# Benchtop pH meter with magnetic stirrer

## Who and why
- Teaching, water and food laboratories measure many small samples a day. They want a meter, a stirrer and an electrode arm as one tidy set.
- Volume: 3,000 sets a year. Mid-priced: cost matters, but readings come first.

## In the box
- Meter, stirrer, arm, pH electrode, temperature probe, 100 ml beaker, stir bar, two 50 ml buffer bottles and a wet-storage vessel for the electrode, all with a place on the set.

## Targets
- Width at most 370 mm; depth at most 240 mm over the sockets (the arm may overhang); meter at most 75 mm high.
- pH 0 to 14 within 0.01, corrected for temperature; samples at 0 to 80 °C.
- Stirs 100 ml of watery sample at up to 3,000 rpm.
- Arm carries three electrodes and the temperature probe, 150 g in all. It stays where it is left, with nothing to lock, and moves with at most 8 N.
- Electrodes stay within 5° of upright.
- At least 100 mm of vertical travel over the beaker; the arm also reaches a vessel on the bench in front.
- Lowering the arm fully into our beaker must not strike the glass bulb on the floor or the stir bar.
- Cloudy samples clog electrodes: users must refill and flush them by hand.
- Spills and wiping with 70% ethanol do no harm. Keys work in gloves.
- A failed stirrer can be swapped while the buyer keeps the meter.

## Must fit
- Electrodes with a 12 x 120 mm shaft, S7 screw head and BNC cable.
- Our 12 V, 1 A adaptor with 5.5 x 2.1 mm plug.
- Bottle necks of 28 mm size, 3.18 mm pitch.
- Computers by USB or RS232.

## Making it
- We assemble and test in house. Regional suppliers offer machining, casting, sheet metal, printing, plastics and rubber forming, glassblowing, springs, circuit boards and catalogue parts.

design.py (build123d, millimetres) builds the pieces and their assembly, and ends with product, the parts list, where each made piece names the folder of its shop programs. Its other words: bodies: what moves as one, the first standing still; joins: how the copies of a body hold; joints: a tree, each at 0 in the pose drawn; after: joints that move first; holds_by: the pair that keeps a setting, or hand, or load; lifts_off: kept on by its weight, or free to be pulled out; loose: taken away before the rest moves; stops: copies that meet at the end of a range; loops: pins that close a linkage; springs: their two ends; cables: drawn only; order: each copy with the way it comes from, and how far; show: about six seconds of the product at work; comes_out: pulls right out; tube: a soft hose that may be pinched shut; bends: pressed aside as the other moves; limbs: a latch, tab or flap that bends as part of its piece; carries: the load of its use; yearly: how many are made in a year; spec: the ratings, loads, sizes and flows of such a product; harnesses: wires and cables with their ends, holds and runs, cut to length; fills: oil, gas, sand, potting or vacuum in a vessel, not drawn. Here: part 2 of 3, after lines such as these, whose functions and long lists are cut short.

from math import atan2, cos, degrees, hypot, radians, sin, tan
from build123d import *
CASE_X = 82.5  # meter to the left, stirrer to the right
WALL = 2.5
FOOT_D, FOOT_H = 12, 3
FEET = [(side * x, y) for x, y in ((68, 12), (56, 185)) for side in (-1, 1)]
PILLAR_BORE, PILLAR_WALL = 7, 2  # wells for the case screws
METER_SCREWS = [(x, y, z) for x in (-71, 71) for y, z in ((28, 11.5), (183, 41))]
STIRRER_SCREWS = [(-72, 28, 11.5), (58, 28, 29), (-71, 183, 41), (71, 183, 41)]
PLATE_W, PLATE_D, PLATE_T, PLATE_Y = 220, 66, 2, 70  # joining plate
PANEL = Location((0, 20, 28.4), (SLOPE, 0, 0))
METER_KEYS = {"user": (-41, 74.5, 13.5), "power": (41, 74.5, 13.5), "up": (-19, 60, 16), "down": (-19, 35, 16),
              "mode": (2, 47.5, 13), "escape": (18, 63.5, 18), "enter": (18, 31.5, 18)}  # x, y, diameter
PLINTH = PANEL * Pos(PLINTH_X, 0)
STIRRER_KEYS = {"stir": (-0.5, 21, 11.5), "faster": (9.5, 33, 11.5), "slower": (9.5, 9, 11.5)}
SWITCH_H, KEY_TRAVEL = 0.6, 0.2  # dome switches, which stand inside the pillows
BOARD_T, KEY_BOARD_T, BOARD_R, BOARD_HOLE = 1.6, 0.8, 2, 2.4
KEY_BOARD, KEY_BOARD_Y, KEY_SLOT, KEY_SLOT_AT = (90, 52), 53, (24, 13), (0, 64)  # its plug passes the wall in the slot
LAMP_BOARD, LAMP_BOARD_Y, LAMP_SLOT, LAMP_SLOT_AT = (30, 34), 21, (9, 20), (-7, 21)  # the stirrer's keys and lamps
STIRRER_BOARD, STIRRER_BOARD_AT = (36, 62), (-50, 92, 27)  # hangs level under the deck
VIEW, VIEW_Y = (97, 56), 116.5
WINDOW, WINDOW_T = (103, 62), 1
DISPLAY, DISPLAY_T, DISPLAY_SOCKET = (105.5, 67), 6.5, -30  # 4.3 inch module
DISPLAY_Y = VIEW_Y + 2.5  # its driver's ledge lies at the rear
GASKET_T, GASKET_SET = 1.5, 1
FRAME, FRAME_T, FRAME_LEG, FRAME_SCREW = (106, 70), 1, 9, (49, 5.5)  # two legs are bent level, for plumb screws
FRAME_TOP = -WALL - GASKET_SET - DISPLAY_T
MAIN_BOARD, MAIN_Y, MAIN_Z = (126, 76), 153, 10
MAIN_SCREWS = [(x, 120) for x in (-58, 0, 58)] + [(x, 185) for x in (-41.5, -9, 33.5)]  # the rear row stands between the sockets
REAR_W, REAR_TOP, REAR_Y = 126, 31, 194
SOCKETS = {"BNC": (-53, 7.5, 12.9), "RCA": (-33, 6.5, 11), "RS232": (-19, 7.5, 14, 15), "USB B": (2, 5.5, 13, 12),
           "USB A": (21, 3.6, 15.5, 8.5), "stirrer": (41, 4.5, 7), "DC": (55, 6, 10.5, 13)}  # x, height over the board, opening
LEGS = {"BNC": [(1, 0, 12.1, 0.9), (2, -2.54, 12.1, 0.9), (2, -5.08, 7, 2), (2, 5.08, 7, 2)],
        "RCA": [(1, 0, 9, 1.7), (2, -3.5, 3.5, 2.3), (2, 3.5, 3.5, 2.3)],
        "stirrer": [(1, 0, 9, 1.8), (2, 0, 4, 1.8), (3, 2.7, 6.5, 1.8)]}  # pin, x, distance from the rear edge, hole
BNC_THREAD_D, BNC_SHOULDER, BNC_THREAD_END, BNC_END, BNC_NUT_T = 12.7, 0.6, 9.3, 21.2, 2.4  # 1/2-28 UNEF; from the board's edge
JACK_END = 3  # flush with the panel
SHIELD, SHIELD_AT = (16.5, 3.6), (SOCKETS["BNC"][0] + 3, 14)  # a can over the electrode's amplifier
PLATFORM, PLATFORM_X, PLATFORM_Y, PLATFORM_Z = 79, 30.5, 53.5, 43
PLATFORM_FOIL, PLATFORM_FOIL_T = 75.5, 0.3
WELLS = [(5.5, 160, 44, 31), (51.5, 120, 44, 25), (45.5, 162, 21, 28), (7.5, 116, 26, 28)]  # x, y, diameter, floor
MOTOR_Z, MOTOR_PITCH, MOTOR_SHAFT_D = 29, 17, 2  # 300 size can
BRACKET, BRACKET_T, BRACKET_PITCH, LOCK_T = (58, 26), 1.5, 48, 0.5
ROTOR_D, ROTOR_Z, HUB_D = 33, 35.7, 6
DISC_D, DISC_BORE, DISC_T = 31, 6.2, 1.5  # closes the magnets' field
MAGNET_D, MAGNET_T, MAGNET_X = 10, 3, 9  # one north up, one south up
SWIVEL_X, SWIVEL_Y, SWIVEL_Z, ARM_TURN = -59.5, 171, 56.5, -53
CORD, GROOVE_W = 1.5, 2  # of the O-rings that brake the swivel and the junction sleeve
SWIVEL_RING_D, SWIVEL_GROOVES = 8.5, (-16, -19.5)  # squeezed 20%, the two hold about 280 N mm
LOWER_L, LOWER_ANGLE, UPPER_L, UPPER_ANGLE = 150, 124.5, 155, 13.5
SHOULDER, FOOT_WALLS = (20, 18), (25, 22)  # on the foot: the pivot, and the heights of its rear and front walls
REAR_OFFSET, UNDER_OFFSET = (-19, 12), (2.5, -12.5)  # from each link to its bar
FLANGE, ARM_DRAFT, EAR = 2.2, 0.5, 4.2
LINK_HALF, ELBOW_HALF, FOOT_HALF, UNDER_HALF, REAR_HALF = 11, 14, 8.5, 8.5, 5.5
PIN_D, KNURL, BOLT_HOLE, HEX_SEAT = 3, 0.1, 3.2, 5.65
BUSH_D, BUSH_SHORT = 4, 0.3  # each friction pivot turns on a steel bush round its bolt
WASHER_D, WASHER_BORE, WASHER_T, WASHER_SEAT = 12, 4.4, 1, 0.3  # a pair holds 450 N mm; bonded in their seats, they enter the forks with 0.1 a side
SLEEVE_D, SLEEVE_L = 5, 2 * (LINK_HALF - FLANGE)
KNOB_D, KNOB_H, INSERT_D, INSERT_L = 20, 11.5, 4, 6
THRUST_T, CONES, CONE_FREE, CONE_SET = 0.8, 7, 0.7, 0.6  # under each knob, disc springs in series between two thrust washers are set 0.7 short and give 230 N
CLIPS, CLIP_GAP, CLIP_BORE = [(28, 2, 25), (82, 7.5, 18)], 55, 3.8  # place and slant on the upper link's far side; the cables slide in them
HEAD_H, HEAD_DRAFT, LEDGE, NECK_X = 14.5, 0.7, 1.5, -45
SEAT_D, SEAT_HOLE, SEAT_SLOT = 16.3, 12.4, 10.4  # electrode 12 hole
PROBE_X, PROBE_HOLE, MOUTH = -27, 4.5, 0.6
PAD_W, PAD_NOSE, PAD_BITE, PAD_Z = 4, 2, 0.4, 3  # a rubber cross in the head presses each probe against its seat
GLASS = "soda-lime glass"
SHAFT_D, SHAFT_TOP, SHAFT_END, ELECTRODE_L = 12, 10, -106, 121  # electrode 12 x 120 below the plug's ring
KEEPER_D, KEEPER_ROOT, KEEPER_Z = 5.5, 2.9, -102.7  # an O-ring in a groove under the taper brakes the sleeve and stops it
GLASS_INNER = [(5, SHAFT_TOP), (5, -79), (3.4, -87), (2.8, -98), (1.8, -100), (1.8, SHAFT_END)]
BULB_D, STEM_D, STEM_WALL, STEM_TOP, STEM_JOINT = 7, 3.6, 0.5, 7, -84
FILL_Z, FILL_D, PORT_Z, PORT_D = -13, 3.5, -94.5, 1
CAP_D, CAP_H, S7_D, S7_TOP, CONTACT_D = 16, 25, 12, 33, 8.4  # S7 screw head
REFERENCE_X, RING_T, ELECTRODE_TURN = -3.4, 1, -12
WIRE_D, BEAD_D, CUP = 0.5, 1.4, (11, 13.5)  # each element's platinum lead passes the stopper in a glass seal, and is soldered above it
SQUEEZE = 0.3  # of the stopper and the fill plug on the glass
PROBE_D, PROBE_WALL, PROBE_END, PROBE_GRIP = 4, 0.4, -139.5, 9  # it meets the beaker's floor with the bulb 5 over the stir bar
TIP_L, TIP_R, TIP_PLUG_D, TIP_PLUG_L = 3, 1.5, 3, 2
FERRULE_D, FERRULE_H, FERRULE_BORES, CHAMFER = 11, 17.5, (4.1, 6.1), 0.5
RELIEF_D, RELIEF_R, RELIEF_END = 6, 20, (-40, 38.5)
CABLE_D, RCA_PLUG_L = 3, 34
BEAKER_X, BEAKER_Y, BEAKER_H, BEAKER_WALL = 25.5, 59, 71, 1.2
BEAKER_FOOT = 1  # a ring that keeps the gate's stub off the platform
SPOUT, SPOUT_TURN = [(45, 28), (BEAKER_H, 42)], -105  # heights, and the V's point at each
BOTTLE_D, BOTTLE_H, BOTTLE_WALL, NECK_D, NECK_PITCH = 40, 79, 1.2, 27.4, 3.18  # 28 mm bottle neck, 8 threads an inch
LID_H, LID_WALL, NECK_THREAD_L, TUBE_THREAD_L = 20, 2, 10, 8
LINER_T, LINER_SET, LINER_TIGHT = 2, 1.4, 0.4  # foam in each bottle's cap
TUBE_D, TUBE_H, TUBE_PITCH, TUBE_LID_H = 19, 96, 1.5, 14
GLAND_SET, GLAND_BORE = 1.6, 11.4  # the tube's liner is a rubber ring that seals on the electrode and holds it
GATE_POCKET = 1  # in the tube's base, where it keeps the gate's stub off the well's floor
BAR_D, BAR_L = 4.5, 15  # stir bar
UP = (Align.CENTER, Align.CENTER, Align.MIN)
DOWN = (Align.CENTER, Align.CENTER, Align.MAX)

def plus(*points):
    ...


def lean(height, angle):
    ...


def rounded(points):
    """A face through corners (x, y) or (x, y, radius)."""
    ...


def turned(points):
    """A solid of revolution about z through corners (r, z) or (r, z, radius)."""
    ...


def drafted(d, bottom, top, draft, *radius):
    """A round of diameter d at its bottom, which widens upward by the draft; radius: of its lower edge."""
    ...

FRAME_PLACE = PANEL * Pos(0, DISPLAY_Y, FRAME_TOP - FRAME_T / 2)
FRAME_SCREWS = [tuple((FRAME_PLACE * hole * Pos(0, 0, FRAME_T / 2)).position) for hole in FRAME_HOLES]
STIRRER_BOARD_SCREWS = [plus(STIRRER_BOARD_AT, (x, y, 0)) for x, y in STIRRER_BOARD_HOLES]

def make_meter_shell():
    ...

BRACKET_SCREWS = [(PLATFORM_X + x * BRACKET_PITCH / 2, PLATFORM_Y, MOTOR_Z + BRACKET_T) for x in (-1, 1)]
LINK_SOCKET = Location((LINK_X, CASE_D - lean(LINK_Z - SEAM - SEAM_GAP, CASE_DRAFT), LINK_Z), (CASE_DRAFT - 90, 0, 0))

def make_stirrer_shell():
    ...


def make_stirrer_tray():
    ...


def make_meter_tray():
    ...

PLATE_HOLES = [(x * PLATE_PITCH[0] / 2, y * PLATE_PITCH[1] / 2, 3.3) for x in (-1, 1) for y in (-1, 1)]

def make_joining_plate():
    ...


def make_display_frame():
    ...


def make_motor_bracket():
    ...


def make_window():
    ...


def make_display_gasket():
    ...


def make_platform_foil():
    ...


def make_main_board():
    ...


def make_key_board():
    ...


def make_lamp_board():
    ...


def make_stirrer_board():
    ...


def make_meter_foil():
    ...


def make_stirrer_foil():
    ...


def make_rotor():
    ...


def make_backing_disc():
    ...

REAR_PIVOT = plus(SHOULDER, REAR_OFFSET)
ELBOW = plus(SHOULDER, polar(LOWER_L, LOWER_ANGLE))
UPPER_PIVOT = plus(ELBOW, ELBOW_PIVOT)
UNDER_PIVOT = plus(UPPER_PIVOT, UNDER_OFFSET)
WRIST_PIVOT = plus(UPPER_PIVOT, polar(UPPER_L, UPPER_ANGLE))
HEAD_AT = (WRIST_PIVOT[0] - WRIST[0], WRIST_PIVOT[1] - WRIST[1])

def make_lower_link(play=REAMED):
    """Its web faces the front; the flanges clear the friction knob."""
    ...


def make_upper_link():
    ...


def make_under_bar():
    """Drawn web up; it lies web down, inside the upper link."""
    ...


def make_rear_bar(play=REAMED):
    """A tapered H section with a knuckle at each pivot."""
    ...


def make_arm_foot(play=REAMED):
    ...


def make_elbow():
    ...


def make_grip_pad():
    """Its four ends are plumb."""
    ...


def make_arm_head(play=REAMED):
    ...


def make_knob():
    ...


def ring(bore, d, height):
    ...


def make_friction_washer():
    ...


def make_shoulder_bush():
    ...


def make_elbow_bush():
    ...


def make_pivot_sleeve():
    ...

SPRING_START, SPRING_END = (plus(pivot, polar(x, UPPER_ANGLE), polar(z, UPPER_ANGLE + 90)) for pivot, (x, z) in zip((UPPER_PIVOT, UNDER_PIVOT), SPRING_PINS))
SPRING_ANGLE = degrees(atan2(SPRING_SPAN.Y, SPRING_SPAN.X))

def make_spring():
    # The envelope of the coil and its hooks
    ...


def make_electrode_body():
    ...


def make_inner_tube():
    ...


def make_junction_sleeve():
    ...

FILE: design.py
def make_electrode_cap():
    shaft, contact = SHAFT_D / 2 + 0.1, CONTACT_D / 2 + 0.08
    return turned([(shaft + 0.12, 0), (CAP_D / 2, 0, 0.4), (CAP_D / 2, CAP_H, 0.4), (S7_D / 2, CAP_H), (S7_D / 2, S7_TOP, 0.5), (contact, S7_TOP),
                   (contact + 0.12, CAP_H - 2), (5.3, CAP_H - 2.5), (5.5, SHAFT_TOP), (shaft, SHAFT_TOP)])


def make_stopper():
    """Shuts the filling in, round the stem and the elements' seals."""
    bead, stem, rim = BEAD_D / 2 - 0.2, STEM_D / 2 - SQUEEZE, GLASS_INNER[0][0] + SQUEEZE
    with BuildPart() as stopper:
        add(turned([(bead, SHAFT_TOP), (rim, SHAFT_TOP), (rim, 4, 0.5), (stem, 4), (stem, STEM_TOP), (bead, STEM_TOP)]))
        with Locations((REFERENCE_X, 0)):
            Hole(bead)
    return stopper.part


def make_fill_plug():
    """A ring round the shaft, a looped strap and the plug."""
    r = SHAFT_D / 2
    with BuildPart() as plug:
        add(turned([(r - SQUEEZE, -RING_T), (7.8, -RING_T), (7.8, 0), (r - SQUEEZE, 0)]))
        with BuildSketch(Plane.XZ):
            add(rounded([(7, -0.1), (13, -0.1, 3.7), (13, -7.9, 3.7), (r + 2, -7.9, 0.4), (r + 2, FILL_Z + 2), (r + 1.2, FILL_Z + 2),
                         (r + 1.2, -7.1, 1.2), (12.2, -7.1, 2.9), (12.2, -0.9, 2.9), (7, -0.9)]))
        extrude(amount=1.25, both=True)
        with Locations(Location((0, 0, FILL_Z), (0, 90, 0))):
            add(turned([(0, r - 2), (FILL_D / 2 + SQUEEZE, r - 2, 0.5), (FILL_D / 2 + SQUEEZE, r), (3.5, r), (3.5, r + 2.5, 1), (0, r + 2.5)]))
    return plug.part


def make_probe_stem():
    return ring(PROBE_D - 2 * PROBE_WALL, PROBE_D, PROBE_GRIP - PROBE_END)


def make_probe_tip():
    return turned([(0, -TIP_L), (PROBE_D / 2, -TIP_L, TIP_R), (PROBE_D / 2, 0), (TIP_PLUG_D / 2, 0), (TIP_PLUG_D / 2, TIP_PLUG_L), (0, TIP_PLUG_L)])


def make_probe_collar():
    r, c, (stem, relief) = FERRULE_D / 2, CHAMFER, FERRULE_BORES
    return turned([(stem / 2, 0), (r - c, 0), (r, c), (r, FERRULE_H - c), (r - c, FERRULE_H), (relief / 2, FERRULE_H), (relief / 2, PROBE_GRIP), (stem / 2, PROBE_GRIP)])


# ---------------------------------------------------------------- ware

def beaker_body(inset):
    """The beaker's outside, or with the wall as inset its room."""
    with BuildPart() as body:
        add(turned([(0, BEAKER_FOOT + inset), (25.6 - inset, BEAKER_FOOT + inset, 5 - inset), (26.7 - inset, BEAKER_H - 5, 6 + inset), (29.5 - 1.15 * inset, BEAKER_H), (0, BEAKER_H)]))
        for z, tip in SPOUT:
            half = lean(tip - 2.3 * inset - 14, 30)
            with BuildSketch(Plane.XY.offset(z)):
                add(rounded([(14, -half), (tip - 2.3 * inset, 0, 4 - inset), (14, half)]))
        loft(ruled=True)
    return body.part


def make_beaker():
    with BuildPart() as beaker:
        add(beaker_body(0))
        add(turned([(19.4, 0), (20.4, 0), (20.6, BEAKER_FOOT), (19.2, BEAKER_FOOT)]))
        add(beaker_body(BEAKER_WALL), mode=Mode.SUBTRACT)
    return beaker.part


def bottle_body(inset):
    r, neck = BOTTLE_D / 2 - inset, NECK_D / 2 - 1.25 * inset
    return turned([(0, inset), (r, inset, 4 - inset), (r, 44, 32), (neck + 2.5, 55 - inset / 2, 5), (neck - 1, 57.5 - inset / 2, 1.2),
                   (neck - 1, 59.5), (neck, 61), (neck, BOTTLE_H), (0, BOTTLE_H)])


def make_bottle():
    with BuildPart() as bottle:
        add(bottle_body(0))
        add(bottle_body(BOTTLE_WALL), mode=Mode.SUBTRACT)
    return bottle.part


def screw_cap(bore, height, threaded, shoulder, flutes):
    """z = 0 on its ceiling, behind the liner."""
    r, bottom = bore / 2 + LID_WALL + 0.6, LID_WALL - height
    with BuildPart() as cap:
        add(turned([(0, 0), (bore / 2, 0), (bore / 2, -threaded), (bore / 2 + 0.25, bottom), (r + 0.5, bottom), (r + 0.4, bottom + 2.5), (r, bottom + 3),
                    (r - 0.35, LID_WALL, shoulder), (0, LID_WALL)]))
        with PolarLocations(r + 2.8, flutes):
            add(drafted(6, bottom + 3.5, 3, 1.2), mode=Mode.SUBTRACT)
    return cap.part


def make_bottle_cap():
    return screw_cap(NECK_D, LID_H, NECK_THREAD_L + LINER_SET, 2, 30)


def make_bottle_liner():
    """Pushed in past the cap's thread, where it stays."""
    return drafted(NECK_D + LINER_TIGHT, 0, LINER_T, 0)


def make_tube_liner():
    return ring(GLAND_BORE, TUBE_D + LINER_TIGHT, LINER_T)


def make_storage_tube():
    r, floor = TUBE_D / 2, 1.4
    return turned([(0, GATE_POCKET), (2.5, GATE_POCKET), (4, 0), (r - 1.3, 0, 2), (r - 0.4, TUBE_H - TUBE_THREAD_L - 0.5), (r, TUBE_H - TUBE_THREAD_L), (r, TUBE_H),
                   (r - 1.7, TUBE_H), (r - 2.7, floor, 1), (4.5, floor), (3, floor + GATE_POCKET), (0, floor + GATE_POCKET)])


def make_tube_cap():
    """The electrode is stored wet through an opening in its top."""
    with BuildPart() as cap:
        add(screw_cap(TUBE_D, TUBE_LID_H, TUBE_THREAD_L + GLAND_SET, 2.5, 20))
        add(drafted(16.4, LID_WALL, LID_WALL + 1, -15))
        add(turned([(0, 0), (SEAT_HOLE / 2, 0), (SEAT_HOLE / 2 + 0.05, LID_WALL + 1 - MOUTH), (SEAT_HOLE / 2 + MOUTH, LID_WALL + 1), (0, LID_WALL + 1)]), mode=Mode.SUBTRACT)
    return cap.part


# ---------------------------------------------------------------- bought parts

def pan_screw(d, length, head, height, point):
    with BuildPart() as screw:
        add(turned([(0, -length), (d / 2 - 0.4 * point, -length), (d / 2, point - length), (d / 2, 0), (head / 2, 0), (head / 2, height, height / 2), (0, height)]))
        with Locations(Location((0, 0, height)), Location((0, 0, height), (0, 0, 90))):
            Box(head / 2, head / 8, height, mode=Mode.SUBTRACT)
    return screw.part


def m3_bolt(length):
    with BuildPart() as bolt:
        with BuildSketch():
            RegularPolygon(2.75, 6, major_radius=False)
        extrude(amount=2)
        Cylinder(1.5, length, align=DOWN)
    return bolt.part


def knurled(d, length, band):
    """A pin or shaft with a straight knurl on the end at z = 0."""
    r = d / 2
    with BuildPart() as pin:
        add(turned([(0, 0), (r, 0), (r, length - 0.3), (r - 0.3, length), (0, length)]))
        with PolarLocations(r - KNURL, 4 * d):
            Cylinder(2 * KNURL, band, align=UP)
    return pin.part


def make_knob_insert():
    return turned([(1.5, 0), (1.5, -INSERT_L), (INSERT_D / 2, -INSERT_L), (INSERT_D / 2, 0)])


def make_disc_spring():
    """Drawn unloaded."""
    half = CONE_FREE / 2
    return turned([(4, -half), (4, 0.5 - half), (1.6, half), (1.6, half - 0.5)])


def make_rubber_foot():
    return drafted(FOOT_D - 2, -FOOT_H, 0, degrees(atan2(1, FOOT_H)))


def make_display():
    with BuildPart() as display:
        Box(*DISPLAY, DISPLAY_T, align=UP)
        with Locations((DISPLAY_SOCKET, 0, 0)):
            Box(17, 5.7, 6, align=DOWN)  # its socket, JST PH 7
        with Locations((DISPLAY_SOCKET, 0, -1.5)):
            Box(16, 4.7, 4.5, align=DOWN, mode=Mode.SUBTRACT)
    return display.part


def make_switch_body():
    with BuildPart() as body:
        Box(4.9, 4.9, SWITCH_H - KEY_TRAVEL, align=UP)
        add(drafted(2.1, 0.1, 1, 0), mode=Mode.SUBTRACT)
    return body.part


def make_switch_button():
    return drafted(2, 0.1 + KEY_TRAVEL, SWITCH_H, 0)


def make_motor():
    with BuildPart() as motor:
        add(turned([(0, -13.5), (3, -13.5), (3, -12.3), (12.2, -12.3), (12.2, 0, 0.9), (3, 0), (3, 1.2), (1.02, 1.2), (1.02, -2.2), (0, -2.2)]))
        with Locations((-8, 0, -12.3), (8, 0, -12.3)):
            Box(0.4, 2.4, 2.5, align=DOWN)  # terminals
        with GridLocations(MOTOR_PITCH, 1, 2, 1):
            Cylinder(1, 6, mode=Mode.SUBTRACT)
    return motor.part


def make_link_socket():
    with BuildPart() as socket:
        add(turned([(0, -12), (4, -12), (4, 0), (5.1, 0), (5.1, 1.5), (2.85, 1.5), (2.85, -8.5), (0, -8.5)]))
        with Locations((-2, 0, -12), (2, 0, -12)):
            Box(0.3, 1.6, 5, align=DOWN)  # solder tags
    return socket.part


def board_socket(name, width, depth, top, nose, front=0):
    """A block with its legs, at the main board's rear edge; z runs out of its mouth, and y down."""
    height = SOCKETS[name][1]
    with BuildPart() as socket:
        with Locations((0, height, front)):
            Box(width, height + top, depth, align=(Align.CENTER, Align.MAX, Align.MAX))
        add(nose)
        for _, x, back, hole in LEGS[name]:
            with Locations(Location((x, 0, -back), (-90, 0, 0))):
                Cylinder(hole / 2 - 0.15, height + BOARD_T + 1, align=UP)
    return socket.part


def make_bnc_socket():
    """BNC 9.6, with an insulated bulkhead thread."""
    with BuildPart() as nose:
        add(turned([(0, 0), (BNC_THREAD_D / 2, 0), (BNC_THREAD_D / 2, BNC_THREAD_END), (4.8, BNC_THREAD_END), (4.8, BNC_END), (4.2, BNC_END), (4.2, BNC_END - 8),
                    (2.3, BNC_END - 8), (2.3, BNC_END - 0.2), (0, BNC_END - 0.2)]))
        with Locations(*[Location((0, 0, BNC_END - 4), (0, turn, 0)) for turn in (-90, 90)]):
            add(drafted(2, 4.5, 5.5, 0))  # bayonet studs
    return board_socket("BNC", 14.7, 14.9, 7.5, nose.part, BNC_SHOULDER)


def make_rca_socket():
    """RCA 8.3."""
    return board_socket("RCA", 10, 10, 6.5, ring(3.3, 8.3, 10))


def make_stirrer_jack():
    """DC 3.5 x 1.3, which the adaptor's 5.5 plug cannot enter."""
    with BuildPart() as jack:
        add(board_socket("stirrer", 7, 10, 3, drafted(6, 0, JACK_END, 0)))
        add(drafted(3.8, JACK_END - 9.5, JACK_END, 0), mode=Mode.SUBTRACT)
    return jack.part


def make_shield_can():
    side, height = SHIELD
    with BuildPart() as can:
        Box(side, side, height, align=UP)
        offset(amount=-0.2, openings=can.faces().sort_by(Axis.Z)[0])
    return can.part


def make_rca_plug():
    return turned([(4.14, 3.5), (5, 3.5), (5, 22), (2.5, RCA_PLUG_L), (0, RCA_PLUG_L), (0, 10), (4.14, 10)])


def panel_nut(d, flats, height):
    with BuildPart() as nut:
        with BuildSketch():
            RegularPolygon(flats / 2, 6, major_radius=False)
            Circle(d / 2, mode=Mode.SUBTRACT)
        extrude(amount=height)
    return nut.part


CLIP_HOLES = [(-2.4, 3), (2.4, 3)]


def make_cable_clip():
    """Two eyes on an adhesive base, into which the cables are snapped; they lie along x."""
    with BuildPart() as clip:
        with BuildSketch(Plane.YZ):
            with Locations((0, 3)):
                RectangleRounded(10.6, 6, 1)
            with Locations(*CLIP_HOLES):
                Circle(CLIP_BORE / 2, mode=Mode.SUBTRACT)
                Rectangle(2.2, 3, align=(Align.CENTER, Align.MIN), mode=Mode.SUBTRACT)
        extrude(amount=4, both=True)
    return clip.part


def make_membrane():
    bulb, r, bore, tip = BULB_D / 2, STEM_D / 2, STEM_D / 2 - STEM_WALL, -ELECTRODE_L
    return turned([(0, tip), (bulb, tip, bulb - 0.1), (bulb, SHAFT_END), (r, SHAFT_END), (r, STEM_JOINT), (bore, STEM_JOINT),
                   (bore, SHAFT_END - 2), (bulb - 0.5, SHAFT_END - 4), (bulb - 0.5, tip + 0.5, bulb - 0.6), (0, tip + 0.5)])


def make_contact():
    with BuildPart() as contact:
        add(turned([(0, CUP[0]), (0.7, CUP[0]), (0.7, 14), (CONTACT_D / 2, 14), (CONTACT_D / 2, S7_TOP + 1), (0, S7_TOP + 1)]))
        with Locations((REFERENCE_X, 0, CUP[0])):
            Cylinder(0.7, 4, align=UP)
        with Locations((0, 0, CUP[0]), (REFERENCE_X, 0, CUP[0])):
            Cylinder(WIRE_D / 2, CUP[1] - CUP[0], align=UP, mode=Mode.SUBTRACT)  # solder cups
    return contact.part


def element(*foot):
    """A lead in its glass seal, over the outline of the element's lower end."""
    wire, bead, top = WIRE_D / 2, BEAD_D / 2, SHAFT_TOP + 0.5
    return turned([*foot, (bead, top - 0.5), (wire, top), (wire, CUP[1]), (0, CUP[1])])


def make_inner_element():
    """The foot of its seal is cemented into the stem, and shuts the buffer in."""
    wire, plug = WIRE_D / 2, STEM_D / 2 - STEM_WALL - 0.04
    return element((0, 6 - ELECTRODE_L), (wire, 6 - ELECTRODE_L), (wire, STEM_TOP - 5), (plug, STEM_TOP - 5), (plug, STEM_TOP), (BEAD_D / 2, STEM_TOP))


def make_reference_element():
    return element((0, -68), (0.8, -68), (0.8, -52), (WIRE_D / 2, -52), (WIRE_D / 2, 2.5), (BEAD_D / 2, 3))


def make_cable_plug():
    with BuildPart() as plug:
        add(turned([(7.6, CAP_H), (8.3, CAP_H), (8.3, 37), (7.9, 37), (5.8, 58, 1), (0, 58), (0, S7_TOP + 1), (S7_D / 2, S7_TOP + 1), (S7_D / 2, CAP_H + 0.95), (7.6, CAP_H + 0.95)]))
        with PolarLocations(10, 12):
            add(drafted(4.2, CAP_H + 2, 37, 0), mode=Mode.SUBTRACT)
    return plug.part


BOOT_TOP = 75


def make_plug_boot():
    with BuildPart() as boot:
        add(turned([(0, 58), (3.7, 58), (3.5, 62.5), (4.4, 63), (3.7, 63.7), (3.7, BOOT_TOP, 1), (0, BOOT_TOP)]))
        with PolarLocations(3.9, 8, 22.5):
            add(drafted(1.2, 64.5, BOOT_TOP, 0), mode=Mode.SUBTRACT)
    return boot.part


def o_ring(bore, cord):
    with BuildPart() as seal:
        Torus((bore + cord) / 2, cord / 2)
    return seal.part


def make_thermistor():
    """The bead, its leads in the stem, and the relief that is moulded on its cable."""
    x, z = RELIEF_END
    with BuildPart() as sensor:
        with BuildLine(Plane.XZ):
            FilletPolyline((0, PROBE_GRIP), (0, z), (x, z), radius=RELIEF_R)
        with BuildSketch(Plane.XY.offset(PROBE_GRIP)):
            Circle(RELIEF_D / 2)
        sweep()
        add(turned([(0, PROBE_END + TIP_PLUG_L), (1.4, PROBE_END + TIP_PLUG_L, 1), (1.4, PROBE_END + 8), (0.8, PROBE_END + 9), (0.8, PROBE_GRIP), (0, PROBE_GRIP)]))
    return sensor.part


def make_stir_bar():
    r = BAR_D / 2
    return turned([(0, -BAR_L / 2), (r, -BAR_L / 2, r - 0.1), (r, BAR_L / 2, r - 0.1), (0, BAR_L / 2)])


# ---------------------------------------------------------------- places

def rear_socket(name):
    """At the main board's rear edge, with z out of the socket."""
    x, height, *_ = SOCKETS[name]
    return METER * Location((x, MAIN_Y + MAIN_BOARD[1] / 2, MAIN_Z + BOARD_T + height), (-90, 0, 0))


METER, STIRRER = Pos(-CASE_X, 0), Pos(CASE_X, 0)
METER_PANEL, STIRRER_PANEL = METER * PANEL, STIRRER * PLINTH
KEYS = {**{name: METER_PANEL * Pos(x, y) for name, (x, y, _) in METER_KEYS.items()},
        **{name: STIRRER_PANEL * Pos(x, y) for name, (x, y, _) in STIRRER_KEYS.items()}}
BNC, RCA, JACK = (rear_socket(name) for name in LEGS)
DRIVE = STIRRER * Pos(PLATFORM_X, PLATFORM_Y)
MOTOR_SCREWS = [DRIVE * Pos(x * MOTOR_PITCH / 2, 0, MOTOR_Z + BRACKET_T) for x in (-1, 1)]
ARM = STIRRER * Pos(SWIVEL_X, SWIVEL_Y, SWIVEL_Z) * Rot(0, 0, ARM_TURN)
FLIP = Rot(180, 0, 0)


def on_arm(pivot, angle=0):
    return ARM * Pos(pivot[0], 0, pivot[1]) * Rot(0, -angle, 0)


def on_pivot(pivot, y, way=1):
    """z along a pivot, from y toward the far side (1) or the near one (-1)."""
    return on_arm(pivot) * Pos(0, y, 0) * Rot(-90 * way, 0, 0)


UPPER, HEAD = on_arm(UPPER_PIVOT, UPPER_ANGLE), on_arm(HEAD_AT)
ELECTRODE = HEAD * Pos(0, 0, LEDGE + RING_T) * Rot(0, 0, ELECTRODE_TURN)
PROBE = HEAD * Pos(PROBE_X, 0, HEAD_H)
SPRING = on_arm(SPRING_START, SPRING_ANGLE) * Pos(-PIN_D / 2, 0, 0) * Rot(0, 90, 0)
CLAMPS = [(REAR_PIVOT, FOOT_HALF, REAR_HALF), (UPPER_PIVOT, ELBOW_HALF, LINK_HALF)]  # pivot, outside of the cheeks, outside of the link
CONE_PLACES = [on_pivot(p, outer + THRUST_T + CONE_FREE / 2 + k * CONE_SET) * Rot(180 * k, 0, 0) for p, outer, _ in CLAMPS for k in range(CONES)]
KNOBS = [on_pivot(p, outer + 2 * THRUST_T + CONES * CONE_SET) for p, outer, _ in CLAMPS]
CLIP_PLACES = [UPPER * Pos(x, LINK_HALF, z) * Rot(0, -slant, 0) * Rot(-90, 0, 0) for x, z, slant in CLIPS]
BEAKER = STIRRER * Pos(BEAKER_X, BEAKER_Y, PLATFORM_Z) * Rot(0, 0, SPOUT_TURN)
WARE = [STIRRER * Pos(x, y, floor) for x, y, _, floor in WELLS]
LIDS = [well * Pos(0, 0, z) for well, z in zip(WARE, (BOTTLE_H + LINER_SET, BOTTLE_H + LINER_SET, TUBE_H + GLAND_SET))]
BEAKER_FLOOR = PLATFORM_Z + BEAKER_FOOT + BEAKER_WALL
CASES = [(METER, METER_SCREWS), (STIRRER, STIRRER_SCREWS)]

if __name__ == "__main__":
    screw, small_screw, motor_screw = pan_screw(2.9, 9.5, 5.5, 2.4, 2.3), pan_screw(2.2, 6.5, 4.2, 1.8, 1.8), pan_screw(2, 4, 4, 1.6, 0.25)
    rubber_foot, switch, button, clip = make_rubber_foot(), make_switch_body(), make_switch_button(), make_cable_clip()
    short_pin, long_pin, anchor_pin = (knurled(PIN_D, length, FLANGE) for length in (2 * LINK_HALF, 2 * ELBOW_HALF, 16))
    washer, thrust_washer, disc_spring = make_friction_washer(), ring(3.2, 9, THRUST_T), make_disc_spring()
    knob, insert, magnet = make_knob(), make_knob_insert(), drafted(MAGNET_D, 0, MAGNET_T, 0)
    bottle, bottle_cap, bottle_liner, swivel_ring = make_bottle(), make_bottle_cap(), make_bottle_liner(), o_ring(SWIVEL_RING_D, CORD)
    assembly = Compound(children=[
        METER * make_meter_tray(),  # Meter tray-1
        METER * make_meter_shell(),  # Meter shell-1
        METER_PANEL * make_meter_foil(),  # Meter foil-1
        METER_PANEL * Pos(0, VIEW_Y, -WINDOW_T) * make_window(),  # Window-1
        METER_PANEL * Pos(0, DISPLAY_Y, -WALL - GASKET_T) * make_display_gasket(),  # Display gasket-1
        METER_PANEL * Pos(0, DISPLAY_Y, FRAME_TOP) * make_display(),  # Display-1
        METER * FRAME_PLACE * make_display_frame(),  # Display frame-1
        METER_PANEL * Pos(0, KEY_BOARD_Y, -KEY_BOARD_T) * make_key_board(),  # Key board-1
        METER * Pos(0, MAIN_Y, MAIN_Z) * make_main_board(),  # Main board-1
        METER * Pos(0, MAIN_Y, MAIN_Z + BOARD_T) * Pos(SHIELD_AT) * make_shield_can(),  # Shield can-1
        BNC * make_bnc_socket(),  # BNC socket-1
        BNC * Pos(0, 0, REAR_Y - MAIN_Y - MAIN_BOARD[1] / 2) * panel_nut(BNC_THREAD_D, 15, BNC_NUT_T),  # BNC nut-1
        JACK * make_stirrer_jack(),  # Stirrer jack-1
        RCA * make_rca_socket(),  # RCA socket-1
        RCA * make_rca_plug(),  # RCA plug-1
        STIRRER * make_stirrer_tray(),  # Stirrer tray-1
        STIRRER * make_stirrer_shell(),  # Stirrer shell-1
        STIRRER_PANEL * make_stirrer_foil(),  # Stirrer foil-1
        DRIVE * Pos(0, 0, PLATFORM_Z - PLATFORM_FOIL_T) * make_platform_foil(),  # Platform foil-1
        STIRRER_PANEL * Pos(0, LAMP_BOARD_Y, -KEY_BOARD_T) * make_lamp_board(),  # Lamp board-1
        STIRRER * Pos(STIRRER_BOARD_AT) * Pos(0, 0, -BOARD_T) * make_stirrer_board(),  # Stirrer board-1
        *[key * switch for key in KEYS.values()],  # Key switch
        *[key * button for key in KEYS.values()],  # Key button
        STIRRER * LINK_SOCKET * make_link_socket(),  # Link socket-1
        STIRRER * LINK_SOCKET * Pos(0, 0, -WALL - 2) * panel_nut(8, 10, 2),  # Socket nut-1
        DRIVE * Pos(0, 0, MOTOR_Z) * make_motor_bracket(),  # Motor bracket-1
        DRIVE * Pos(0, 0, MOTOR_Z) * make_motor(),  # Motor-1
        DRIVE * Pos(0, 0, MOTOR_Z + 8) * FLIP * knurled(MOTOR_SHAFT_D, 10.1, 4),  # Motor shaft-1
        DRIVE * Pos(0, 0, ROTOR_Z) * make_rotor(),  # Rotor-1
        DRIVE * Pos(0, 0, ROTOR_Z - DISC_T) * make_backing_disc(),  # Backing disc-1
        *[DRIVE * Pos(x * MAGNET_X, 0, ROTOR_Z) * magnet for x in (-1, 1)],  # Magnet
        *[place * ring(2.2, 5, LOCK_T) for place in MOTOR_SCREWS],  # Lock washer
        *[place * Pos(0, 0, LOCK_T) * motor_screw for place in MOTOR_SCREWS],  # Motor screw
        Pos(0, PLATE_Y, FOOT_H) * make_joining_plate(),  # Joining plate-1
        *[case * Pos(x, y, FOOT_H) * rubber_foot for case, _ in CASES for x, y in FEET],  # Rubber foot
        *[case * Pos(x, y, z - PILLAR_WALL) * FLIP * screw for case, screws in CASES for x, y, z in screws],  # Case screw
        *[Pos(x, PLATE_Y + y, FOOT_H) * FLIP * screw for x, y, _ in PLATE_HOLES],  # Plate screw
        *[STIRRER * Pos(x, y, MOTOR_Z) * FLIP * screw for x, y, _ in BRACKET_SCREWS],  # Bracket screw
        *[METER * Pos(x, y, z - FRAME_T) * FLIP * small_screw for x, y, z in FRAME_SCREWS],  # Frame screw
        *[STIRRER * Pos(x, y, z - BOARD_T) * FLIP * small_screw for x, y, z in STIRRER_BOARD_SCREWS],  # Board screw
        *[METER * Pos(x, y, MAIN_Z + BOARD_T) * small_screw for x, y in MAIN_SCREWS],  # Board screw
        ARM * make_arm_foot(),  # Arm foot-1
        *[ARM * Pos(0, 0, z) * swivel_ring for z in SWIVEL_GROOVES],  # Swivel ring
        on_arm(SHOULDER, LOWER_ANGLE) * FLIP * make_lower_link(),  # Lower link-1
        on_arm(REAR_PIVOT, LOWER_ANGLE) * make_rear_bar(),  # Rear bar-1
        on_arm(ELBOW) * make_elbow(),  # Elbow-1
        UPPER * make_upper_link(),  # Upper link-1
        on_arm(UNDER_PIVOT, UPPER_ANGLE) * FLIP * make_under_bar(),  # Under bar-1
        HEAD * make_arm_head(),  # Arm head-1
        HEAD * Pos(0, 0, PAD_Z) * make_grip_pad(),  # Grip pad-1
        *[on_pivot(p, -LINK_HALF) * short_pin for p in (SHOULDER, WRIST_PIVOT, plus(WRIST_PIVOT, UNDER_OFFSET), SPRING_START)],  # Short pin
        *[on_pivot(p, -ELBOW_HALF) * long_pin for p in (ELBOW, plus(ELBOW, REAR_OFFSET), UNDER_PIVOT)],  # Long pin
        on_pivot(SPRING_END, -8) * anchor_pin,  # Anchor pin-1
        SPRING * make_spring(),  # Spring-1
        on_pivot(ELBOW, -SLEEVE_L / 2) * make_pivot_sleeve(),  # Pivot sleeve-1
        *[on_pivot(p, way * (inner - WASHER_SEAT), way) * washer for p, _, inner in CLAMPS for way in (-1, 1)],  # Friction washer
        on_pivot(REAR_PIVOT, BUSH_SHORT - FOOT_HALF) * make_shoulder_bush(),  # Shoulder bush-1
        on_pivot(UPPER_PIVOT, BUSH_SHORT - ELBOW_HALF) * make_elbow_bush(),  # Elbow bush-1
        on_pivot(REAR_PIVOT, -FOOT_HALF, -1) * m3_bolt(30),  # Shoulder bolt-1
        on_pivot(UPPER_PIVOT, -ELBOW_HALF, -1) * m3_bolt(40),  # Elbow bolt-1
        *[on_pivot(p, outer) * thrust_washer for p, outer, _ in CLAMPS],  # Thrust washer
        *[place * disc_spring for place in CONE_PLACES],  # Disc spring
        *[place * Pos(0, 0, -THRUST_T) * thrust_washer for place in KNOBS],  # Thrust washer
        *[place * knob for place in KNOBS],  # Knob
        *[place * FLIP * insert for place in KNOBS],  # Knob insert
        *[place * clip for place in CLIP_PLACES],  # Cable clip
        ELECTRODE * make_electrode_body(),  # Electrode body-1
        ELECTRODE * Pos(0, 0, STEM_JOINT) * make_inner_tube(),  # Inner tube-1
        ELECTRODE * make_membrane(),  # Membrane bulb-1
        ELECTRODE * make_junction_sleeve(),  # Junction sleeve-1
        ELECTRODE * Pos(0, 0, KEEPER_Z) * o_ring(KEEPER_D, CORD),  # Sleeve ring-1
        ELECTRODE * make_stopper(),  # Stopper-1
        ELECTRODE * make_inner_element(),  # Inner element-1
        ELECTRODE * Pos(REFERENCE_X, 0) * make_reference_element(),  # Reference element-1
        ELECTRODE * make_contact(),  # Contact insert-1
        ELECTRODE * make_electrode_cap(),  # Electrode cap-1
        ELECTRODE * make_fill_plug(),  # Fill plug-1
        ELECTRODE * Pos(0, 0, CAP_H + 0.5) * o_ring(S7_D, 1.2),  # O-ring-1
        ELECTRODE * make_cable_plug(),  # Cable plug-1
        ELECTRODE * make_plug_boot(),  # Plug boot-1
        PROBE * Pos(0, 0, PROBE_END) * make_probe_stem(),  # Probe stem-1
        PROBE * Pos(0, 0, PROBE_END) * make_probe_tip(),  # Probe tip-1
        PROBE * make_probe_collar(),  # Probe collar-1
        PROBE * make_thermistor(),  # Thermistor-1
        BEAKER * make_beaker(),  # Beaker-1
        DRIVE * Pos(0, 0, BEAKER_FLOOR + BAR_D / 2) * Rot(0, 90, 0) * make_stir_bar(),  # Stir bar-1
        WARE[0] * bottle,  # Buffer bottle-1
        WARE[1] * bottle,  # Standard bottle-1

        *[lid * bottle_cap for lid in LIDS[:2]],  # Bottle cap
        *[lid * FLIP * bottle_liner for lid in LIDS[:2]],  # Bottle liner
        WARE[2] * make_storage_tube(),  # Storage tube-1
        LIDS[2] * make_tube_cap(),  # Tube cap-1
        LIDS[2] * FLIP * make_tube_liner(),  # Tube liner-1
    ])


# ---------------------------------------------------------------- product

def at(place, *point):
    return [round(v, 3) for v in (place * Pos(*point or (0, 0, 0))).position]


def way(place, *direction):
    return [round(v, 4) for v in (Location((0, 0, 0), place.orientation) * Pos(*direction)).position]


def copies(piece, *numbers):
    return [f"{piece}-{n}" for n in numbers]


def first(piece, count):
    return copies(piece, *range(1, count + 1))


def made(folder, material, finish, **more):
    return {"folder": folder, "material": material, "finish": finish, **more}


def unit(name, material, finish, grams, **more):
    return {"bought": name, "material": material, "finish": finish, "grams": grams, **more}


def thread(male, d, pitch, start, stop, x=0):
    return {"male": male, "d": d, "pitch": pitch, "from": [x, 0, start], "to": [x, 0, stop]}


def hinge(name, on, moves, pivot, turn=1, **more):
    return {"name": name, "type": "hinge", "on": on, "moves": moves, "at": at(on_arm(pivot)), "axis": way(ARM, 0, turn, 0), **more}


def header(board, ref, **more):
    return {"board": board, "ref": ref, **more}


def cable_end(copy, by, place, **more):
    """Where a cable leaves, along the place's z."""
    return {"on": copy, "by": by, "at": at(place), "out": way(place, 0, 0, 1), **more}


def leads(name, after, ends, length, wires, by=()):
    """A short harness between two ends; wires: net, size and colour, amps, from pin 1 on."""
    a, b = ends
    return {"name": name, "after": after, "ends": ends, "runs": [[a, length, *by, b]],
            "wires": [[net, f"{a}.{pin}", f"{b}.{pin}", wire, amps] for pin, (net, wire, amps) in enumerate(wires, 1)]}


def signals(nets, amps):
    return [(nets[0], "AWG28 red", amps), (nets[1], "AWG28 black", amps), *[(net, "AWG28 grey", 0.01) for net in nets[2:]]]


def tags(copy, place, half):
    return cable_end(copy, "solder", place, pins={"1": at(place, -half, 0, 0), "2": at(place, half, 0, 0)})


def probe_cable(name, kind, probe, socket, hole, rise, fall, lengths):
    """From a probe through both guides, down behind the arm, and along the bench to the meter."""
    # The guides only place the cable, and the lengths are those at rest: a probe that is drawn out pulls up to 120 of the loop on the bench through them
    holds = {f"guide {n}": {"by": f"Cable clip-{n}", "at": at(clip, 0, *hole), "along": way(clip, -1, 0, 0)} for n, clip in enumerate(CLIP_PLACES, 1)}
    return {"name": name, "ends": {"probe": probe, "meter": socket}, "holds": holds,
            "runs": [["probe", lengths[0], *[at(ARM, *p) for p in rise], "guide 2", CLIP_GAP, "guide 1", lengths[1], *fall, "meter"]],
            "cables": [{"kind": kind, "d": CABLE_D, "from": "probe", "to": "meter", "amps": 0.001}]}


def act(name, joint, start, stop, grip, place, hold, by, curve):
    return {"act": name, "joint": joint, "from": start, "to": stop, "grip": grip, "at": place, "hold": hold, "by": by, "curve": curve, "source": "worked"}


def put(names, source=None, travel=30, **more):
    return {"put": names if isinstance(names, list) else [names], **({"from": source, "travel": travel} if source else {}), **more}


GREY, FOIL, BLUE, WHITE = "#dcdde0 plastic", "#d7dae6 plastic", "#14255c plastic", "#eeeef4 plastic"
TOP, BELOW, BEHIND = [0, 0, 1], [0, 0, -1], [0, 1, 0]
FACE, INSIDE = way(METER_PANEL, 0, 0, 1), way(METER_PANEL, 0, 0, -1)
FAR, NEAR, OUTWARD = way(ARM, 0, 1, 0), way(ARM, 0, -1, 0), way(ARM, 1, 0, 0)
HANDLE = at(HEAD, NECK_X + 4, 0, HEAD_H / 2)
NECK_THREAD = thread(True, NECK_D, NECK_PITCH, BOTTLE_H - NECK_THREAD_L, BOTTLE_H - 1)
LID_THREAD = thread(False, NECK_D, NECK_PITCH, -LINER_SET - NECK_THREAD_L, -LINER_SET - 1)
TUBE_THREAD = thread(True, TUBE_D, TUBE_PITCH, TUBE_H - TUBE_THREAD_L, TUBE_H - 1)
TUBE_LID_THREAD = thread(False, TUBE_D, TUBE_PITCH, -GLAND_SET - TUBE_THREAD_L, -GLAND_SET - 1)
S7_THREAD = thread(True, S7_D, 1, CAP_H + 2, S7_TOP - 1)
SWITCH, MOTOR, S7_LEAD = "tactile dome switch 4.9 x 4.9 x 0.6, surface mount, 2.6 N", "small brushed DC motor 300, 12 V 0.8 W, 5000 rpm, knurled shaft", "S7 screw plug of an S7 to BNC electrode cable"
SOCKET = "two-tag panel DC jack 5.5 x 2.1, M8, 12 V 1 A"
DISPLAY_END = cable_end("Display-1", "JST PH 7", METER_PANEL * Pos(DISPLAY_SOCKET, DISPLAY_Y, FRAME_TOP - 6) * FLIP, row=[1, 0, 0])
SOCKET_TAGS = tags("Link socket-1", STIRRER * LINK_SOCKET * Pos(0, 0, -17) * FLIP, 2)
MOTOR_TAGS = tags("Motor-1", DRIVE * Pos(0, 0, MOTOR_Z - 14.8) * FLIP, 8)
ON_MAIN_BOARD = ["Shield can-1", "BNC socket-1", "RCA socket-1", "Stirrer jack-1"]
VESSELS = ("buffer", "standard", "tube")
LINER_TURN, GLAND_TURN = 360 * (LINER_T - LINER_SET) / NECK_PITCH, 360 * (LINER_T - GLAND_SET) / TUBE_PITCH  # in which a cap's liner lets go
SHOULDER_CONES, ELBOW_CONES = first("Disc spring", 2 * CONES)[:CONES], first("Disc spring", 2 * CONES)[CONES:]
KEY_NUMBERS = {name: n for n, name in enumerate(KEYS, 1)}
ELECTRODE_COPIES = [f"{piece}-1" for piece in ("Electrode body", "Inner tube", "Membrane bulb", "Stopper", "Inner element", "Reference element",
                                                "Contact insert", "Electrode cap", "Fill plug", "Sleeve ring", "O-ring", "Cable plug", "Plug boot")]

product = {
    "name": "Benchtop pH meter with magnetic stirrer",
    "yearly": 3000,
    "pieces": {
        "Meter shell": made("meter_shell", "ABS", GREY),
        "Meter tray": made("meter_tray", "ABS", GREY),
        "Stirrer shell": made("stirrer_shell", "ABS", GREY),
        "Stirrer tray": made("stirrer_tray", "ABS", GREY),
        "Meter foil": made("meter_foil", "PET", FOIL, flexible=True),
        "Stirrer foil": made("stirrer_foil", "PET", FOIL, flexible=True),
        "Platform foil": made("platform_foil", "PET", FOIL),
        "Window": made("window", "PC", "clear"),
        "Display gasket": made("display_gasket", "foam", "black foam"),
        "Display frame": made("display_frame", "galvanised steel DX51D", "zinc steel"),
        "Joining plate": made("joining_plate", "stainless steel 304", "stainless steel"),
        "Motor bracket": made("motor_bracket", "aluminium 5052-H32", "aluminium"),
        "Backing disc": made("backing_disc", "galvanised steel DX51D", "zinc steel"),
        "Rotor": made("rotor", "PA6", "black plastic"),
        "Main board": made("main_board", "FR4", "green"),
        "Key board": made("key_board", "FR4", "green"),
        "Lamp board": made("lamp_board", "FR4", "green"),
        "Stirrer board": made("stirrer_board", "FR4", "green"),
        "Arm foot": made("arm_foot", "PA6-GF30", GREY),
        "Lower link": made("lower_link", "PA6-GF30", GREY),
        "Rear bar": made("rear_bar", "PA6-GF30", GREY),
        "Elbow": made("elbow", "PA6-GF30", GREY),
        "Upper link": made("upper_link", "PA6-GF30", GREY),
        "Under bar": made("under_bar", "PA6-GF30", GREY),
        "Arm head": made("arm_head", "PA6-GF30", GREY),
        "Grip pad": made("grip_pad", "rubber EPDM", "grey rubber"),
        "Shoulder bush": made("shoulder_bush", "stainless steel 304", "stainless steel"),
        "Elbow bush": made("elbow_bush", "stainless steel 304", "stainless steel"),
        "Knob": made("knob", "ABS", GREY),
        "Friction washer": made("friction_washer", "phenolic laminate", "brown plastic"),
        "Pivot sleeve": made("pivot_sleeve", "stainless steel 304", "stainless steel"),
        "Spring": made("spring", "stainless steel 304", "stainless steel"),
        "Electrode body": made("electrode_body", GLASS, "clear"),
        "Inner tube": made("inner_tube", GLASS, "clear"),
        "Junction sleeve": made("junction_sleeve", "PTFE", "#c9c0e0 plastic"),
        "Stopper": made("stopper", "silicone", "white rubber"),
        "Electrode cap": made("electrode_cap", "PC-ABS", BLUE, threads=[S7_THREAD]),
        "Fill plug": made("fill_plug", "TPE", BLUE, flexible=True),
        "Probe stem": made("probe_stem", "stainless steel 316", "stainless steel"),
        "Probe tip": made("probe_tip", "stainless steel 316", "stainless steel"),
        "Probe collar": made("probe_collar", "stainless steel 316", "chrome"),  # mirror-polished and not plated
        "Beaker": made("beaker", "PP", "clear"),
        # The threads are round, the neck's a hollow ridge of the blown wall and the cap's 0.4 larger; both are drawn plain at one size
        "Buffer bottle": made("bottle", "PETG", "clear", threads=[NECK_THREAD]),
        "Standard bottle": made("bottle", "PETG", "clear", threads=[NECK_THREAD]),
        "Bottle cap": made("bottle_cap", "PP", WHITE, threads=[LID_THREAD]),
        "Bottle liner": made("bottle_liner", "foam", "white foam"),
        "Tube liner": made("tube_liner", "silicone", "white rubber"),
        "Storage tube": made("storage_tube", "PP", "#e2e2e4 plastic", threads=[TUBE_THREAD]),
        "Tube cap": made("tube_cap", "PP", WHITE, threads=[TUBE_LID_THREAD]),
        "Display": unit("4.3 inch backlit colour TFT display module, SPI, 5 V 0.8 W", "glass", "#f4faf8 plastic", 60),
        "Key switch": unit(SWITCH, "pa6", "black plastic", 0.015),
        "Key button": unit(SWITCH, "pom", "grey plastic", 0.002),
        "Link socket": unit(SOCKET, "pa6, glass-filled", "black plastic", 1, threads=[thread(True, 8, 0.75, -12, 0)]),
        "Stirrer jack": unit("DC jack 3.5 x 1.3 for boards, 12 V 1 A", "pa6, glass-filled", "black plastic", 0.8),
        "BNC socket": unit("BNC bulkhead socket for boards, right-angled, PTFE insulated", "brass", "nickel", 12,
                           threads=[thread(True, BNC_THREAD_D, 0.907, BNC_SHOULDER, BNC_THREAD_END)]),
        "Shield can": unit("one-piece shield can for boards, 16.5 x 16.5 x 3.6", "steel", "zinc steel", 0.8),
        "BNC nut": unit("panel nut 1/2-28 UNEF", "brass", "nickel", 1.4, threads=[thread(False, BNC_THREAD_D, 0.907, 0, BNC_NUT_T)]),
        "RCA socket": unit("RCA socket for boards, right-angled", "brass", "nickel", 3),
        "RCA plug": unit("moulded RCA plug", "PVC", "black plastic", 4),
        "Socket nut": unit("panel nut M8 x 0.75", "brass", "nickel", 0.6, threads=[thread(False, 8, 0.75, 0, 2)]),
        "Motor": unit(MOTOR, "steel", "zinc steel", 21.6, threads=[thread(False, 2, 0.4, 0, -3, x * MOTOR_PITCH / 2) for x in (-1, 1)]),
        "Motor shaft": unit(MOTOR, "steel", "steel", 0.24),
        "Magnet": {"bought": "MAGNET 10x3"},
        "Rubber foot": {"bought": "FOOT 12x3"},
        "Lock washer": {"bought": "DIN137 M2"},
        "Motor screw": {"bought": "ISO7045 M2x4"},
        **{f"{name} screw": {"bought": "TAPPING 2.9x9.5"} for name in ("Case", "Plate", "Bracket")},
        **{f"{name} screw": {"bought": "TAPPING 2.2x6.5"} for name in ("Frame", "Board")},
        **{f"{name} pin": unit(f"knurled pin 3 x {length}, hardened", "stainless steel 420", "stainless steel", grams)
           for name, length, grams in (("Short", 22, 1.2), ("Long", 28, 1.5), ("Anchor", 16, 0.9))},
        "Shoulder bolt": {"bought": "ISO4017 M3x30"},
        "Elbow bolt": {"bought": "ISO4017 M3x40"},
        "Knob insert": {"bought": "INSERT M3x6"},
        "Thrust washer": unit("large washer ISO7093 M3, 9 x 0.8", "steel", "zinc steel", 0.35),
        "Disc spring": unit("disc spring 8 x 3.2 x 0.5, 350 N at 0.15", "stainless spring steel 301", "stainless steel", 0.17, flexible=True),
        "Cable clip": unit("self-adhesive twin cable guide for cables to 3.5 mm", "pa6", GREY, 0.3),
        "Membrane bulb": unit("pH membrane bulb 7 mm of lithium glass, 200 megohms, blown on stem glass", "glass", "#43189b glass", 0.9),
        "Inner element": unit("chloridised silver wire 0.5 on a platinum lead in a glass seal", "silver", "silver", 0.3),
        "Reference element": unit("Ag/AgCl reference cartridge on a platinum lead in a glass seal", "silver", "grey plastic", 0.4),
        "Contact insert": unit("S7 coaxial contact insert", "brass", "nickel", 3),  # pin and screen with PTFE between them, drawn as one solid
        "O-ring": {"bought": "ORING 12x1.2", "finish": "black rubber"},
        "Sleeve ring": {"bought": f"ORING {KEEPER_D}x{CORD}", "material": "silicone", "finish": "white rubber"},
        "Swivel ring": {"bought": f"ORING {SWIVEL_RING_D}x{CORD}", "finish": "black rubber"},
        "Cable plug": unit(S7_LEAD, "PP", BLUE, 7, threads=[thread(False, S7_D, 1, CAP_H + 2, S7_TOP - 1)]),
        "Plug boot": unit(S7_LEAD, "PVC", "black rubber", 1),
        "Thermistor": unit("NTC thermistor 30 kohm on a lead with moulded relief", "PVC", "#7d7d82 plastic", 3),
        "Stir bar": unit("PTFE magnetic stir bar 15 x 4.5", "PTFE", "white plastic", 0.9),  # a magnet in a PTFE jacket, drawn as one solid
    },
    "bodies": {
        "frame": ["Stirrer shell-1"],
        "rotor": ["Motor shaft-1", "Rotor-1", "Backing disc-1", *first("Magnet", 2)],
        "bar": ["Stir bar-1"],
        "foot": ["Arm foot-1", *first("Swivel ring", 2), "Shoulder bush-1", "Shoulder bolt-1", "Thrust washer-1", *SHOULDER_CONES, "Thrust washer-3"],
        "shoulder knob": ["Knob-1", "Knob insert-1"],
        "elbow knob": ["Knob-2", "Knob insert-2"],
        "rear bar": ["Rear bar-1", *copies("Friction washer", 1, 2)],
        "lower link": ["Lower link-1", "Short pin-1", "Pivot sleeve-1"],
        "elbow": ["Elbow-1", *first("Long pin", 3), "Elbow bush-1", "Elbow bolt-1", "Thrust washer-2", *ELBOW_CONES, "Thrust washer-4"],
        "upper link": ["Upper link-1", *copies("Short pin", 2, 4), *copies("Friction washer", 3, 4), *first("Cable clip", 2), "Spring-1"],
        "under bar": ["Under bar-1", "Anchor pin-1"],
        "head": ["Arm head-1", "Short pin-3", "Grip pad-1"],
        "electrode": ELECTRODE_COPIES,
        "sleeve": ["Junction sleeve-1"],
        "probe": ["Probe stem-1", "Probe tip-1", "Probe collar-1", "Thermistor-1"],
        "beaker": ["Beaker-1"],
        "buffer": ["Buffer bottle-1"],
        "buffer cap": ["Bottle cap-1", "Bottle liner-1"],
        "standard": ["Standard bottle-1"],
        "standard cap": ["Bottle cap-2", "Bottle liner-2"],
        "tube": ["Storage tube-1"],
        "tube cap": ["Tube cap-1", "Tube liner-1"],
        **{f"{name} button": [f"Key button-{n}"] for name, n in KEY_NUMBERS.items()},
    },
    "joins": [
        ["Meter foil-1", "Meter shell-1", "glue"], ["Window-1", "Meter shell-1", "glue"], ["Display gasket-1", "Meter shell-1", "glue"],
        ["Display-1", "Display gasket-1", "glue"],  # the gasket is adhesive on both faces
        ["RCA plug-1", "RCA socket-1", "press"],  # spring fingers, pushed on and pulled off by hand
        *[[part, "Main board-1", "solder"] for part in ON_MAIN_BOARD],
        ["Key board-1", "Meter shell-1", "glue"], ["Lamp board-1", "Stirrer shell-1", "glue"],
        ["Stirrer foil-1", "Stirrer shell-1", "glue"], ["Platform foil-1", "Stirrer shell-1", "glue"],
        *[[f"Key switch-{n}", "Key board-1" if name in METER_KEYS else "Lamp board-1", "solder"] for name, n in KEY_NUMBERS.items()],
        *[[foot, "Meter tray-1" if n < 4 else "Stirrer tray-1", "glue"] for n, foot in enumerate(first("Rubber foot", 8))],
        ["Rotor-1", "Motor shaft-1", "press"], ["Backing disc-1", "Rotor-1", "glue"], *[[m, "Rotor-1", "glue"] for m in first("Magnet", 2)],
        ["Short pin-1", "Lower link-1", "press"], ["Short pin-2", "Upper link-1", "press"], ["Short pin-3", "Arm head-1", "press"],
        *[[pin, "Elbow-1", "press"] for pin in first("Long pin", 3)], ["Short pin-4", "Upper link-1", "press"], ["Anchor pin-1", "Under bar-1", "press"],
        *[[f"Friction washer-{n}", "Rear bar-1" if n < 3 else "Upper link-1", "glue"] for n in (1, 2, 3, 4)], ["Grip pad-1", "Arm head-1", "glue"],
        ["Shoulder bolt-1", "Arm foot-1", "glue"], ["Elbow bolt-1", "Elbow-1", "glue"],  # in their hexagon seats, to stay put when a knob is off
        *[[f"Knob insert-{n}", f"Knob-{n}", "press"] for n in (1, 2)],  # knurled and heat-set
        *[[f"Bottle liner-{n}", f"Bottle cap-{n}", "press"] for n in (1, 2)], ["Tube liner-1", "Tube cap-1", "press"],
        *[[c, "Upper link-1", "glue"] for c in first("Cable clip", 2)],
        ["Inner tube-1", "Membrane bulb-1", "weld"], ["Membrane bulb-1", "Electrode body-1", "weld"], ["Stopper-1", "Electrode body-1", "press"],
        ["Inner element-1", "Inner tube-1", "glue"], ["Inner element-1", "Contact insert-1", "solder"], ["Reference element-1", "Contact insert-1", "solder"],
        ["Contact insert-1", "Electrode cap-1", "glue"], ["Electrode cap-1", "Electrode body-1", "glue"], ["Fill plug-1", "Electrode body-1", "press"],
        ["Probe tip-1", "Probe stem-1", "weld"], ["Probe collar-1", "Probe stem-1", "glue"],
        ["Thermistor-1", "Probe collar-1", "glue"],  # potted there, with its bead in heat paste at the tip
    ],
